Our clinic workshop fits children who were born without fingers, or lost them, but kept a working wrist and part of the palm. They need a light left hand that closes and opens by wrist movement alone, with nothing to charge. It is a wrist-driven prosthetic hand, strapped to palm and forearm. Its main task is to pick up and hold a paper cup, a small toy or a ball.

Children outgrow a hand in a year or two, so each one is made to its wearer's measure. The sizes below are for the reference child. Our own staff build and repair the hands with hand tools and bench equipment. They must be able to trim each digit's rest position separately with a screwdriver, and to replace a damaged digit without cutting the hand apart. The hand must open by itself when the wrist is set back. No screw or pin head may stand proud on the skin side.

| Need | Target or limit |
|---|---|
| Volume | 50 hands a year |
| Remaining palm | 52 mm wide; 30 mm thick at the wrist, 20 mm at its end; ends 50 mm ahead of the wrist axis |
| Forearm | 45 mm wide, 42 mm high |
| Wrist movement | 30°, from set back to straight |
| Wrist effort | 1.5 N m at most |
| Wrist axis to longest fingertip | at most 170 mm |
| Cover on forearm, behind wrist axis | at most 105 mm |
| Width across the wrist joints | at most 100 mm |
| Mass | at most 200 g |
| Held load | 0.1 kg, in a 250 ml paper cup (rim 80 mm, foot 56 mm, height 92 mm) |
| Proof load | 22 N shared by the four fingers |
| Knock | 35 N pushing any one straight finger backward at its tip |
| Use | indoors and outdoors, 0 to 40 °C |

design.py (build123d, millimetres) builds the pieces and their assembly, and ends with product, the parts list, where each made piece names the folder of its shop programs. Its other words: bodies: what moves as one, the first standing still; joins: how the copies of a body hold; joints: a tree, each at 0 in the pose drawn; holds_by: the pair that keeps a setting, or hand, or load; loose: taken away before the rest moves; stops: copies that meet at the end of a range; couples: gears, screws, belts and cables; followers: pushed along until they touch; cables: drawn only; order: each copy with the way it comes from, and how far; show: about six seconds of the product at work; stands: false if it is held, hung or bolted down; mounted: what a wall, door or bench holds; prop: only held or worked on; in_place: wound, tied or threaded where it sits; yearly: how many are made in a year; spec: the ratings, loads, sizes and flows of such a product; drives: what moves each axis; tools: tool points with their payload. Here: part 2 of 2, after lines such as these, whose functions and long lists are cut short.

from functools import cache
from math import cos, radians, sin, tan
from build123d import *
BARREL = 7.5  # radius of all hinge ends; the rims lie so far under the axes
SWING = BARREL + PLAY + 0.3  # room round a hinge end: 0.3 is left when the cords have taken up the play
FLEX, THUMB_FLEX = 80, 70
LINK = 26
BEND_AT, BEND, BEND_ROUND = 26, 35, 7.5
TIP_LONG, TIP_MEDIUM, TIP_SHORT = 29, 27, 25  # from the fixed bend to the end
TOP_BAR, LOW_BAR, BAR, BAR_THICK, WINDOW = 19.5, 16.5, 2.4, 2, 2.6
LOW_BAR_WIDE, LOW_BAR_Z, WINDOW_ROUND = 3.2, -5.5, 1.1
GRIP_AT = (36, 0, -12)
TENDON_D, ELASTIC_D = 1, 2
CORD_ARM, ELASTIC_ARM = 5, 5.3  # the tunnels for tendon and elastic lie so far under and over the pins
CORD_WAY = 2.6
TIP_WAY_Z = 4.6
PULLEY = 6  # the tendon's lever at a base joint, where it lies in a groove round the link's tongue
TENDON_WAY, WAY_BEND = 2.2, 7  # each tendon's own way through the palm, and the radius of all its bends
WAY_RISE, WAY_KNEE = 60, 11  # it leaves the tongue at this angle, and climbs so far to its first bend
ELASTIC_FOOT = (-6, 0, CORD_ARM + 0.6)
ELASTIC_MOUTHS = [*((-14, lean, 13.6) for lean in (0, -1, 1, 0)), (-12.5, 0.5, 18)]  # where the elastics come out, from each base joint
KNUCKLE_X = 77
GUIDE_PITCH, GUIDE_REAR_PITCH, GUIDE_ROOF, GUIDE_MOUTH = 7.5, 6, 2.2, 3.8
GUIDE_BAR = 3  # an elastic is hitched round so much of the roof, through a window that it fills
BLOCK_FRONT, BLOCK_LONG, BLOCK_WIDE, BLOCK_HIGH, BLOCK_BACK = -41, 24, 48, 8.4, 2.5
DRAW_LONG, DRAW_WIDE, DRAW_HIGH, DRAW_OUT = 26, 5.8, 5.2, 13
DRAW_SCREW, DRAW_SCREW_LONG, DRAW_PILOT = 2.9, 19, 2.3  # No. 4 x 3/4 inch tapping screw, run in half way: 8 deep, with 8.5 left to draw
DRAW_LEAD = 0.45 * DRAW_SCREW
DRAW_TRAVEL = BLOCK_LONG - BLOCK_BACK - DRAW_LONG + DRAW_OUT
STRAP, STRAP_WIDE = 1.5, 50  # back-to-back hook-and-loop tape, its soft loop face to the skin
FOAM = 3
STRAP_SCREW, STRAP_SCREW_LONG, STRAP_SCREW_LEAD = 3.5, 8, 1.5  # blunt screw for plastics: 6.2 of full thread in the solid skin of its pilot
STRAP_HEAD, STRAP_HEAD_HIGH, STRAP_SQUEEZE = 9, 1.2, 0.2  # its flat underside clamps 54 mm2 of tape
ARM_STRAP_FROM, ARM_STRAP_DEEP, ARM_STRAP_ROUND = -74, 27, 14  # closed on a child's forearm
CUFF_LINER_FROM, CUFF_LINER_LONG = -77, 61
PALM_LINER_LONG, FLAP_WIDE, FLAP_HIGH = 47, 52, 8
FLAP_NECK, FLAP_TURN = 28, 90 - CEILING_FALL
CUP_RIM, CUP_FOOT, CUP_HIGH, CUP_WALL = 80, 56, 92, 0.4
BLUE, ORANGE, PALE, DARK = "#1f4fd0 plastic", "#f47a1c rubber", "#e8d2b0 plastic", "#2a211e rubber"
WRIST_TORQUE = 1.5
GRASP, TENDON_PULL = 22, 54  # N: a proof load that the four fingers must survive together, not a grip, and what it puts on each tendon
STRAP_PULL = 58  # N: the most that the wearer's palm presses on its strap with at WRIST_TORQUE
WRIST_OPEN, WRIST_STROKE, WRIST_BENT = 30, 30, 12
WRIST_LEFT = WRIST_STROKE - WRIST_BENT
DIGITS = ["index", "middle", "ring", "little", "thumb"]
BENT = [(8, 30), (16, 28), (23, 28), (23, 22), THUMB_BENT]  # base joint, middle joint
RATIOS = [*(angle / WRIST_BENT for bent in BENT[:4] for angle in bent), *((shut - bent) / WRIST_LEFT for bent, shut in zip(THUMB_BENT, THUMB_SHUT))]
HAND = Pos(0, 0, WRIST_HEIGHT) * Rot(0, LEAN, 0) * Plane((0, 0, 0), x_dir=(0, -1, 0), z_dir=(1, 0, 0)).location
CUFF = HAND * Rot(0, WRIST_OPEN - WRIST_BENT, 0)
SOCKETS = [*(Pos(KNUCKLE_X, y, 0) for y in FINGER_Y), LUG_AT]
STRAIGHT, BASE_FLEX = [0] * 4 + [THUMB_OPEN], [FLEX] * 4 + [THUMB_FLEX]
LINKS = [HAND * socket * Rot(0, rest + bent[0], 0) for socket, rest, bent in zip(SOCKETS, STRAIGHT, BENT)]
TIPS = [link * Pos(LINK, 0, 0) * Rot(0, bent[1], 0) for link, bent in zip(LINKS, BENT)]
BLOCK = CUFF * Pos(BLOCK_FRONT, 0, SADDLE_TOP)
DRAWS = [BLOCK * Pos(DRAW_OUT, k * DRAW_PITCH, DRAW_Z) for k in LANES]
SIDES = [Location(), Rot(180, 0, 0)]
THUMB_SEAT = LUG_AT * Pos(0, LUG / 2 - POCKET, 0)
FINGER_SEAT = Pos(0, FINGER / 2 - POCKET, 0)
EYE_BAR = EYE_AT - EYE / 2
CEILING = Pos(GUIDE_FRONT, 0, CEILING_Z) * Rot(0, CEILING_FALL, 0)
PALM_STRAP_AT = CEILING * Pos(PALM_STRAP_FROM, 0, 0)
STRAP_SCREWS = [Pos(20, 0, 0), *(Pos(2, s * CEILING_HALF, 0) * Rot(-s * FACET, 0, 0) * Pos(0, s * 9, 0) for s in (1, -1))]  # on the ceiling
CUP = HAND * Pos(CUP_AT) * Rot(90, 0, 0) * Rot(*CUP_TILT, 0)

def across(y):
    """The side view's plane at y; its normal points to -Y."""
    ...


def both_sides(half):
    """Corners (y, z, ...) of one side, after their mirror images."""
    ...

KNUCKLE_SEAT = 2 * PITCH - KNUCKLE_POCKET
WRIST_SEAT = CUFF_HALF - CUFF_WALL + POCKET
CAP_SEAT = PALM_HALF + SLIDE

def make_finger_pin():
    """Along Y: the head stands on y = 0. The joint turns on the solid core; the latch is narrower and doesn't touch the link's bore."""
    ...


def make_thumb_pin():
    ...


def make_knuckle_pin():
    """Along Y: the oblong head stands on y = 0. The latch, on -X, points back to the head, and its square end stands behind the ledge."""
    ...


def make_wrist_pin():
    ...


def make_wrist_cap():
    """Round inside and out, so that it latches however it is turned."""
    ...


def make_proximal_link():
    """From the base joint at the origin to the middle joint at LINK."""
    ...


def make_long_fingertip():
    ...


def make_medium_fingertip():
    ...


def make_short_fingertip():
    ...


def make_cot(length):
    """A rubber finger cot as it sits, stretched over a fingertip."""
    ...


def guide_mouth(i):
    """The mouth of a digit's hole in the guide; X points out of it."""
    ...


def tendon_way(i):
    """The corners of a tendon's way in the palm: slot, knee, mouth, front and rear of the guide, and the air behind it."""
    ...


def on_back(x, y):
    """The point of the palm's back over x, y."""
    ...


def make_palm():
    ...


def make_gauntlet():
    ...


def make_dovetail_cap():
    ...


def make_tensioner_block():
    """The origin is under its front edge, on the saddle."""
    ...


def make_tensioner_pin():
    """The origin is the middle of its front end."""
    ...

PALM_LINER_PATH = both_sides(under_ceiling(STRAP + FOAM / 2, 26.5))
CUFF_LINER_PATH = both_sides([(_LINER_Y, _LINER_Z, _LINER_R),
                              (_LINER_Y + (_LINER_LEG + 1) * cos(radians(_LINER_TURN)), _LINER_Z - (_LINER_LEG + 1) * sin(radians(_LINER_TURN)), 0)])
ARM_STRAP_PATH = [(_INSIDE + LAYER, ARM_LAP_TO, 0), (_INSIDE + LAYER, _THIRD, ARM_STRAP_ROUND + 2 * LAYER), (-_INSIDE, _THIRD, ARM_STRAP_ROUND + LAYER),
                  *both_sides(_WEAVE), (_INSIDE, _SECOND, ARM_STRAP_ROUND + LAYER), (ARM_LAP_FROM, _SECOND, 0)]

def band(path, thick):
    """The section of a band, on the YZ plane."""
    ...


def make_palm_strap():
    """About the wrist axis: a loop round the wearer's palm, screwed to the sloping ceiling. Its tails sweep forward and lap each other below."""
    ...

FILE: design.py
def make_forearm_strap():
    """A sling under the forearm that draws the padded shell down on it. Each end goes out at the upper slot and in at the lower;
    under the sling the two ends lap, the hook face of the outer on the loop face of the inner."""
    with BuildPart() as strap:
        extrude(band(ARM_STRAP_PATH, STRAP), amount=STRAP_WIDE, dir=(1, 0, 0))
    return strap.part


def make_gauntlet_liner():
    with BuildPart() as liner:
        extrude(band(CUFF_LINER_PATH, FOAM), amount=CUFF_LINER_LONG, dir=(1, 0, 0))
    return liner.part


def make_palm_liner():
    """Covers the screw heads; a flap hangs down behind the knuckle block."""
    hinge = Pos(PALM_LINER_LONG, 0, -STRAP - 2 * FOAM)
    with BuildPart() as liner:
        extrude(band(PALM_LINER_PATH, FOAM), amount=PALM_LINER_LONG - FOAM, dir=(1, 0, 0))
        with BuildSketch(Plane.YZ.offset(PALM_LINER_LONG)) as neck, Locations((0, -STRAP - FOAM / 2)):
            Rectangle(FLAP_NECK, FOAM)
        extrude(amount=-FOAM)
        revolve(neck.sketch, Axis(hinge.position, (0, 1, 0)), FLAP_TURN)
        with BuildSketch(Plane(hinge * Rot(0, FLAP_TURN, 0) * Pos(0, 0, FOAM))):
            Polygon(*[(x, y) for y, x in both_sides([(FLAP_WIDE / 2, FLAP_HIGH), (FLAP_WIDE / 2, FLAP_HIGH / 2), (FLAP_NECK / 2, 0)])], align=None)
        extrude(amount=FOAM)
    return liner.part


# ---------------------------------------------------------------- bought pieces

def screw(profile, top):
    """A revolved screw with a cross recess in its top."""
    with BuildPart() as part:
        with BuildSketch(Plane.XZ):
            Polygon(*profile, (0, top), align=None)
        revolve(axis=Axis.Z)
        with BuildSketch(Plane.XY.offset(top)):
            Rectangle(3, 0.7)
            Rectangle(0.7, 3)
        extrude(amount=-1.2, mode=Mode.SUBTRACT)
    return part.part


def make_tensioner_screw():
    r, end = DRAW_SCREW / 2, -DRAW_SCREW_LONG
    return screw([(0, end), (0.3, end), (r, end + 2.3), (r, 0), (2.75, 0), (2.75, 1.4), (1.8, 2.4)], 2.4)


def make_strap_screw():
    r, rim, end = STRAP_SCREW / 2, STRAP_HEAD / 2, -STRAP_SCREW_LONG
    return screw([(0, end), (r - 0.5, end), (r, end + 0.5), (r, 0), (rim, 0), (rim, STRAP_HEAD_HIGH / 2), (rim - 1.5, STRAP_HEAD_HIGH)], STRAP_HEAD_HIGH)


def make_knot(long, thick, cord, turns=0, coil=1.15):
    """A cord's end, hitched round a bar that is so long in X and so thick in Z, with its turns round the standing part on +X."""
    with BuildPart() as knot:
        with BuildSketch(Plane.XZ, mode=Mode.PRIVATE) as loop:
            RectangleRounded(long + cord, thick + cord, 0.7 * cord)
        with BuildSketch(Plane.YZ), Locations((0, (thick + cord) / 2)):
            Circle(cord / 2)
        sweep(path=loop.sketch.wire())
        if turns:
            with BuildSketch(), Locations((long / 2 + 0.6 * cord, 0)):
                Rectangle(turns * cord * 0.8, coil + 0.1 * cord, align=Align.MIN)
                with Locations([((0.6 + 0.8 * k) * cord, coil) for k in range(turns)]):
                    Circle(cord / 2)
            revolve(axis=Axis.X)
    return knot.part


def make_paper_cup():
    bead = 1.4
    foot, mouth = CUP_FOOT / 2, CUP_RIM / 2 - 2 * bead + CUP_WALL
    with BuildPart() as cup:
        with BuildSketch(Plane.XZ):
            Polygon((foot - CUP_WALL, 0), (foot, 0), (mouth + 0.2, CUP_HIGH - bead), (mouth - CUP_WALL + 0.2, CUP_HIGH - bead), align=None)
            with Locations((0, 5)):
                Rectangle(foot + 0.4, CUP_WALL, align=Align.MIN)
            with Locations((CUP_RIM / 2 - bead, CUP_HIGH - bead)):
                Circle(bead)
        revolve(axis=Axis.Z)
    return cup.part


# ---------------------------------------------------------------- assembly

def guide_hitch(i):
    """An elastic ends in a hitch round the front of the guide's roof."""
    return guide_mouth(i) * Pos(-GUIDE_BAR / 2, 0, (GUIDE_MOUTH + GUIDE_ROOF) / 2)


if __name__ == "__main__":
    link, medium, finger_pin, cot = make_proximal_link(), make_medium_fingertip(), make_finger_pin(), make_cot(TIP_MEDIUM)
    knuckle_pin, wrist_pin, wrist_cap = make_knuckle_pin(), make_wrist_pin(), make_wrist_cap()
    draw_pin, draw_screw, strap_screw = make_tensioner_pin(), make_tensioner_screw(), make_strap_screw()
    pin_knot, tip_knot = make_knot(EYE_BAR, DRAW_HIGH, TENDON_D, 4, 1.5), make_knot(LOW_BAR_WIDE, BAR_THICK, TENDON_D, 4)
    guide_knot, tip_hitch = make_knot(GUIDE_BAR, GUIDE_ROOF, ELASTIC_D, 2), make_knot(BAR, BAR_THICK, ELASTIC_D)
    assembly = Compound(children=[
        CUFF * make_gauntlet(),  # Gauntlet-1
        CUFF * make_dovetail_cap(),  # Dovetail cap-1
        BLOCK * make_tensioner_block(),  # Tensioner block-1
        *[place * draw_pin for place in DRAWS],  # Tensioner pin
        *[place * Pos(-DRAW_OUT - BLOCK_LONG, 0, 0) * Rot(0, -90, 0) * draw_screw for place in DRAWS],  # Tensioner screw
        CUFF * Pos(CUFF_LINER_FROM, 0, 0) * make_gauntlet_liner(),  # Gauntlet liner-1
        CUFF * Pos(ARM_STRAP_FROM, 0, 0) * make_forearm_strap(),  # Forearm strap-1
        *[CUFF * side * Pos(0, -WRIST_SEAT, 0) * wrist_pin for side in SIDES],  # Wrist pin
        *[CUFF * side * across(-CAP_SEAT).location * wrist_cap for side in SIDES],  # Wrist cap
        HAND * make_palm(),  # Palm-1
        HAND * make_palm_strap(),  # Palm strap-1
        HAND * PALM_STRAP_AT * make_palm_liner(),  # Palm liner-1
        *[HAND * CEILING * place * Pos(0, 0, STRAP_SQUEEZE - STRAP) * Rot(180, 0, 0) * strap_screw for place in STRAP_SCREWS],  # Strap screw
        *[HAND * Pos(KNUCKLE_X, 0, 0) * side * Pos(0, KNUCKLE_SEAT, 0) * knuckle_pin for side in SIDES],  # Knuckle pin
        HAND * THUMB_SEAT * make_thumb_pin(),  # Thumb pin-1
        *[place * link for place in LINKS],  # Proximal link
        *[TIPS[i] * medium for i in (0, 2, 4)],  # Medium fingertip
        TIPS[1] * make_long_fingertip(),  # Long fingertip-1
        TIPS[3] * make_short_fingertip(),  # Short fingertip-1
        *[place * FINGER_SEAT * finger_pin for place in TIPS],  # Finger pin
        *[TIPS[i] * cot for i in (0, 2, 4)],  # Finger cot
        TIPS[1] * make_cot(TIP_LONG),  # Long finger cot-1
        *[place * Pos(-EYE_BAR / 2, 0, 0) * pin_knot for place in DRAWS],  # Tendon pin knot
        *[place * Pos(LOW_BAR, 0, LOW_BAR_Z) * Rot(0, 0, 180) * tip_knot for place in TIPS],  # Tendon tip knot
        *[HAND * guide_hitch(i) * guide_knot for i in range(len(DIGITS))],  # Elastic guide knot
        *[place * Pos(TOP_BAR, 0, BARREL - BAR_THICK / 2) * tip_hitch for place in TIPS],  # Elastic tip knot
        CUP * make_paper_cup(),  # Paper cup-1
    ])


def at(place, *point):
    return list((place * Pos(*(point or (0, 0, 0)))).position)


def way(place, *direction):
    return list(((place * Pos(*direction)).position - place.position).normalized())


def cord(d, finish, corners, lead=()):
    """A taut cord from knot to knot, bent round its corners (body, point)."""
    points = [Vector(point) for _, point in corners]
    runs = [b - a for a, b in zip(points, points[1:])]
    through = [*lead, [corners[0][0], list(points[0]), list(runs[0].normalized())]]
    for (body, _), point, before, after in zip(corners[1:], points[1:], runs, runs[1:]):
        reach = min(0.3 + 3.2 * d * tan(radians(before.get_angle(after)) / 2), 0.48 * before.length, 0.48 * after.length)
        through += [[body, list(point + run.normalized() * s * reach), list(run.normalized())] for run, s in ((before, -1), (after, 1))]
    return {"d": d, "finish": finish, "through": through + [[corners[-1][0], list(points[-1]), list(runs[-1].normalized())]]}


def tendon(i):
    """It is drawn to the inside of each bend of its way."""
    digit, corners = DIGITS[i], tendon_way(i)
    floor, room = (TENDON_D - CORD_WAY) / 2 - CORD_ARM, (TENDON_WAY - TENDON_D) / 2
    taut = [b + ((a - b).normalized() + (c - b).normalized()).normalized() * room / 2 for a, b, c in zip(corners, corners[1:], corners[2:])]
    taut[-1] += Vector(2, 0, 0)  # it leaves the guide's curve half way round
    return cord(TENDON_D, PALE, [
        (f"{digit} tip", at(TIPS[i], LOW_BAR - 5, 0, LOW_BAR_Z)),
        *[(f"{digit} link", at(LINKS[i], x, 0, floor)) for x in (LINK - SWING, SWING)],
        ("palm", at(LINKS[i], -PULLEY * tan(radians(WAY_RISE - STRAIGHT[i] - BENT[i][0]) / 2), 0, -PULLEY)),
        *[("palm", at(HAND, *point)) for point in taut],
        (f"{digit} tensioner pin", at(DRAWS[i], 3.5, 0, 0))])


def elastic(i):
    digit, socket = DIGITS[i], HAND * SOCKETS[i]
    low, high = Vector(ELASTIC_FOOT), Vector(ELASTIC_MOUTHS[i])
    in_digit = [*([f"{digit} tip", at(TIPS[i], x, 0, TIP_WAY_Z), way(TIPS[i], -1, 0, 0)] for x in (TOP_BAR - ELASTIC_D, BARREL + 1)),
                *([f"{digit} link", at(LINKS[i], x, 0, ELASTIC_ARM), way(LINKS[i], -1, 0, 0)] for x in (LINK + 6.5, -5.5))]
    over_facet = [("palm", at(HAND, *(on_back(26, -24) + (0, 0, ELASTIC_D))))] if digit == "thumb" else []
    return cord(ELASTIC_D, DARK, [
        ("palm", at(socket, *(low + (high - low) / 3))),
        ("palm", at(socket, *high)),
        *over_facet,
        ("palm", at(HAND * guide_hitch(i), GUIDE_BAR / 2 + 4, 0, 0))], in_digit)


def copies(name, count=5):
    return [f"{name}-{k + 1}" for k in range(count)]


def made(name, material, finish):
    return {"folder": name.lower().replace(" ", "_"), "material": material, "finish": finish}


def put(names, place, direction, travel):
    return {"put": names, "from": way(place, *direction), "travel": travel}


LINK_COPIES = copies("Proximal link")
TIP_COPIES = ["Medium fingertip-1", "Long fingertip-1", "Medium fingertip-2", "Short fingertip-1", "Medium fingertip-3"]
COT_COPIES = [["Finger cot-1"], ["Long finger cot-1"], ["Finger cot-2"], [], ["Finger cot-3"]]
PRINTED = ["Palm", "Gauntlet", "Dovetail cap", "Tensioner block", "Tensioner pin", "Wrist pin", "Wrist cap", "Knuckle pin", "Thumb pin", "Finger pin",
           "Proximal link", "Long fingertip", "Medium fingertip", "Short fingertip"]

# The ten digit hinges: name, carrier, moved body, place, angle as drawn, full travel, and the two copies that meet when it is straight
HINGES = [hinge for i, d in enumerate(DIGITS) for hinge in (
    (f"{d} base", "palm", f"{d} link", LINKS[i], BENT[i][0], BASE_FLEX[i], [LINK_COPIES[i], "Palm-1"]),
    (f"{d} joint", f"{d} link", f"{d} tip", TIPS[i], BENT[i][1], FLEX, [TIP_COPIES[i], LINK_COPIES[i]]))]

product = {
    "name": "Wrist-driven printed hand prosthesis",
    "yearly": 50,
    "pieces": {
        **{name: made(name, "polycarbonate", BLUE) for name in PRINTED},  # a blend for filament printing
        **{name: made(name, "fabric", "black fabric") for name in ("Palm strap", "Forearm strap")},  # back-to-back hook-and-loop tape
        **{name: made(name, "foam", "white foam") for name in ("Palm liner", "Gauntlet liner")},
        "Tensioner screw": {"bought": f"TAPPING {DRAW_SCREW}x{DRAW_SCREW_LONG}"},
        "Strap screw": {"bought": f"wafer-head screw for plastics {STRAP_SCREW} x {STRAP_SCREW_LONG}, head {STRAP_HEAD}", "material": "stainless steel 304", "finish": "stainless steel", "grams": 1,
                        "threads": [{"male": True, "d": STRAP_SCREW, "pitch": -STRAP_SCREW_LEAD, "from": [0, 0, 0], "to": [0, 0, -STRAP_SCREW_LONG]}]},
        # All cots are the same article; each is drawn as it sits on its fingertip
        "Finger cot": {"bought": "rubber finger cot, cut to a medium fingertip", "material": "rubber", "finish": ORANGE, "grams": 0.7},
        "Long finger cot": {"bought": "rubber finger cot, cut to the long fingertip", "material": "rubber", "finish": ORANGE, "grams": 0.7},
        # The knots are the ends of the ten cords, locked with a drop of instant glue, and aren't bought apart from them
        "Tendon pin knot": {"bought": "braided cord 1 mm, knot on the pin", "material": "fabric", "finish": PALE, "grams": 0.03},
        "Tendon tip knot": {"bought": "braided cord 1 mm, knot in the fingertip", "material": "fabric", "finish": PALE, "grams": 0.03},
        "Elastic guide knot": {"bought": "elastic cord 2 mm, knot on the guide", "material": "rubber", "finish": DARK, "grams": 0.2},
        "Elastic tip knot": {"bought": "elastic cord 2 mm, hitch in the fingertip", "material": "rubber", "finish": DARK, "grams": 0.05},
        "Paper cup": {"bought": "paper cup 250 ml", "material": "card", "finish": "white paint", "grams": 6, "prop": True},
    },
    "bodies": {
        "gauntlet": ["Gauntlet-1"],
        "palm": ["Palm-1", "Palm strap-1", "Palm liner-1", *copies("Strap screw", 3), *copies("Knuckle pin", 2), "Thumb pin-1", *copies("Elastic guide knot")],
        **{f"{d} link": [LINK_COPIES[i]] for i, d in enumerate(DIGITS)},
        **{f"{d} tip": [TIP_COPIES[i], *(f"{name}-{i + 1}" for name in ("Finger pin", "Tendon tip knot", "Elastic tip knot")), *COT_COPIES[i]] for i, d in enumerate(DIGITS)},
        **{f"{d} tensioner pin": [f"Tensioner pin-{i + 1}", f"Tendon pin knot-{i + 1}"] for i, d in enumerate(DIGITS)},
        **{f"{d} tensioner screw": [f"Tensioner screw-{i + 1}"] for i, d in enumerate(DIGITS)},
        "cup": ["Paper cup-1"],
    },
    "joins": [
        *[[pin, tip, "snap"] for pin, tip in zip(copies("Finger pin"), TIP_COPIES)],
        *[[pin, "Palm-1", "snap"] for pin in (*copies("Knuckle pin", 2), "Thumb pin-1")],
        *[[cap, pin, "snap"] for cap, pin in zip(copies("Wrist cap", 2), copies("Wrist pin", 2))],
        ["Dovetail cap-1", "Gauntlet-1", "snap"],
        ["Gauntlet liner-1", "Gauntlet-1", "glue"],  # both liners have an adhesive back
        ["Palm liner-1", "Palm strap-1", "glue"],
        ["Forearm strap-1", "Gauntlet-1", "tie"],  # woven through the slots, one end hooked on the other
        *[[cot, tip, "press"] for cots, tip in zip(COT_COPIES, TIP_COPIES) for cot in cots],  # held by their own stretch
        *[[knot, pin, "tie"] for knot, pin in zip(copies("Tendon pin knot"), copies("Tensioner pin"))],
        *[[knot, tip, "tie"] for name in ("Tendon tip knot", "Elastic tip knot") for knot, tip in zip(copies(name), TIP_COPIES)],
        *[[knot, "Palm-1", "tie"] for knot in copies("Elastic guide knot")],
    ],
    "joints": [
        # The wearer's wrist drives and holds this hinge, from its stop on the guide's ribs to the closed hand
        {"name": "wrist", "type": "hinge", "on": "gauntlet", "moves": "palm", "at": at(HAND), "axis": way(HAND, 0, 1, 0), "range": [-WRIST_BENT, WRIST_LEFT], "holds_by": "hand"},
        *[{"name": name, "type": "hinge", "on": on, "moves": moves, "at": at(place), "axis": way(place, 0, 1, 0), "range": [-bent, travel - bent]}
          for name, on, moves, place, bent, travel, _ in HINGES],
        # Each screw draws its pin in from where the tendon was tied, and stays set by the friction of the thread that it has formed.
        # Once the slack is gone, it would bend its digit too
        *[{"name": f"{d} tension", "type": "slide", "on": "gauntlet", "moves": f"{d} tensioner pin", "at": at(place), "axis": way(place, -1, 0, 0),
           "range": [0, DRAW_TRAVEL]} for d, place in zip(DIGITS, DRAWS)],
        *[{"name": f"{d} screw", "type": "screw", "on": f"{d} tensioner pin", "moves": f"{d} tensioner screw", "at": at(place), "axis": way(place, 1, 0, 0),
           "pitch": DRAW_LEAD, "range": [0, 360 * DRAW_TRAVEL / DRAW_LEAD]} for d, place in zip(DIGITS, DRAWS)],
        # Only the digits' friction holds the cup, and it comes out in any direction
        {"name": "cup", "type": "slide", "on": "palm", "moves": "cup", "at": at(CUP), "axis": way(CUP, 0, 0, 1), "range": [0, 130], "loose": True},
    ],
    "stops": [{"joint": "wrist", "at": -WRIST_BENT, "between": ["Palm-1", "Gauntlet-1"]},
              *[{"joint": name, "at": -bent, "between": pair} for name, _, _, _, bent, _, pair in HINGES]],
    # The fingers are straight and on their stops when the wrist is on its own; the thumb, which leads, stays a little bent.
    # What a digit meets decides how its two joints share the tendon
    "couples": [{"follows": name, "drive": "wrist", "ratio": ratio, "cable": True} for (name, *_), ratio in zip(HINGES, RATIOS)],
    # The tendon pulls each pin forward until its screw's head bears on the block.
    "followers": [{"joint": f"{d} tension", "between": [name, "Tensioner block-1"], "toward": -1} for d, name in zip(DIGITS, copies("Tensioner screw"))],
    # No supply, motor, board or sensor: five tendons close the digits and five elastics open them.
    # The elastics are tied stretched by a fifth, to about 1.5 N; cords are drawn without their stretch and pull
    "cables": [line(i) for line in (tendon, elastic) for i in range(len(DIGITS))],
    "order": [
        {"put": ["Gauntlet-1"]},
        {"group": "tensioner", "steps": [
            {"put": ["Tensioner block-1"]},
            put(copies("Tensioner pin"), CUFF, (1, 0, 0), 25),
            put(copies("Tensioner screw"), CUFF, (-1, 0, 0), 30)]},
        put(["@tensioner"], CUFF, (-1, 0, 0), 70),
        put(["Dovetail cap-1"], CUFF, (-1, 0, 0), 35),
        *[{"group": d, "steps": [
            {"put": [TIP_COPIES[i]]},
            put([LINK_COPIES[i]], LINKS[i], (-1, 0, 0), 25),
            put([f"Finger pin-{i + 1}"], TIPS[i], (0, 1, 0), 20)]} for i, d in enumerate(DIGITS)],
        {"group": "hand", "steps": [
            {"put": ["Palm-1"]},
            *[put([f"@{d}"], LINKS[i], (1, 0, 0), 30) for i, d in enumerate(DIGITS[:4])],
            *[put([pin], HAND * side, (0, 1, 0), 60) for pin, side in zip(copies("Knuckle pin", 2), SIDES)],
            put(["@thumb"], LINKS[4], (1, 0, 0), 30),
            put(["Thumb pin-1"], LINKS[4], (0, 1, 0), 60)]},
        put(["@hand"], CUFF, (1, 0, 0), 40),
        *[put([pin], CUFF * side, (0, 1, 0), 22) for pin, side in zip(copies("Wrist pin", 2), SIDES)],
        *[put([cap], CUFF * side, (0, -1, 0), 20) for cap, side in zip(copies("Wrist cap", 2), SIDES)],
        put(["Palm strap-1"], HAND * CEILING, (0, 0, -1), 50),  # it lies open until screws and liner are in
        *[put([name], HAND * CEILING * place, (0, 0, -1), 12) for name, place in zip(copies("Strap screw", 3), STRAP_SCREWS)],
        put(["Palm liner-1"], HAND * CEILING, (0, 0, -1), 6),
        put(["Gauntlet liner-1"], CUFF, (0, 0, -1), 50),
        {"put": ["Forearm strap-1"], "in_place": "threaded"},
        *[{"put": copies(name), "in_place": "tied"} for name in ("Elastic tip knot", "Elastic guide knot", "Tendon tip knot", "Tendon pin knot")],
        *[put(cots, tip * Rot(0, BEND, 0), (1, 0, 0), 40) for cots, tip in zip(COT_COPIES, TIPS) if cots],
        put(["Paper cup-1"], CUP, (0, 0, 1), 130),
    ],
    "show": [
        {"move": {"wrist": -WRIST_BENT}, "seconds": 0.8},
        {"move": {"cup": 130}, "seconds": 0.8},
        {"move": {"wrist": WRIST_LEFT}, "seconds": 1.4},
        {"move": {"wrist": -WRIST_BENT}, "seconds": 1.4},
        {"move": {"cup": 0}, "seconds": 0.8},
        {"move": {"wrist": 0}, "seconds": 0.8},
    ],
    "drives": [],  # body-powered: the hand has no motor
    "tools": [{"on": "Long fingertip-1", "at": at(TIPS[1], *GRIP_AT), "payload_kg": 0.1}],
    "stands": False,
    "mounted": ["Gauntlet-1"],  # strapped to the wearer's forearm; the wearer's palm carries the palm too
    "spec": {
        "grams": 171,
        "loads": [
            {"joint": "wrist", "newton_metres": WRIST_TORQUE},
            *[{"on": name, "newtons": STRAP_PULL / 2, "way": way(HAND * CEILING, 0, 0, -1)} for name in copies("Strap screw", 3)[1:]],
            *[{"on": tip, "newtons": GRASP / 4, "way": way(place, 0, 0, 1), "at": at(place, *GRIP_AT)} for tip, place in zip(TIP_COPIES[:4], TIPS)],
            *[{"on": pin, "newtons": TENDON_PULL, "way": way(place * Rot(0, 20, 0), 1, 0, 0), "at": at(place, -EYE_BAR, 0, 0)}
              for pin, place in zip(copies("Tensioner pin"), DRAWS)]],
    },
}
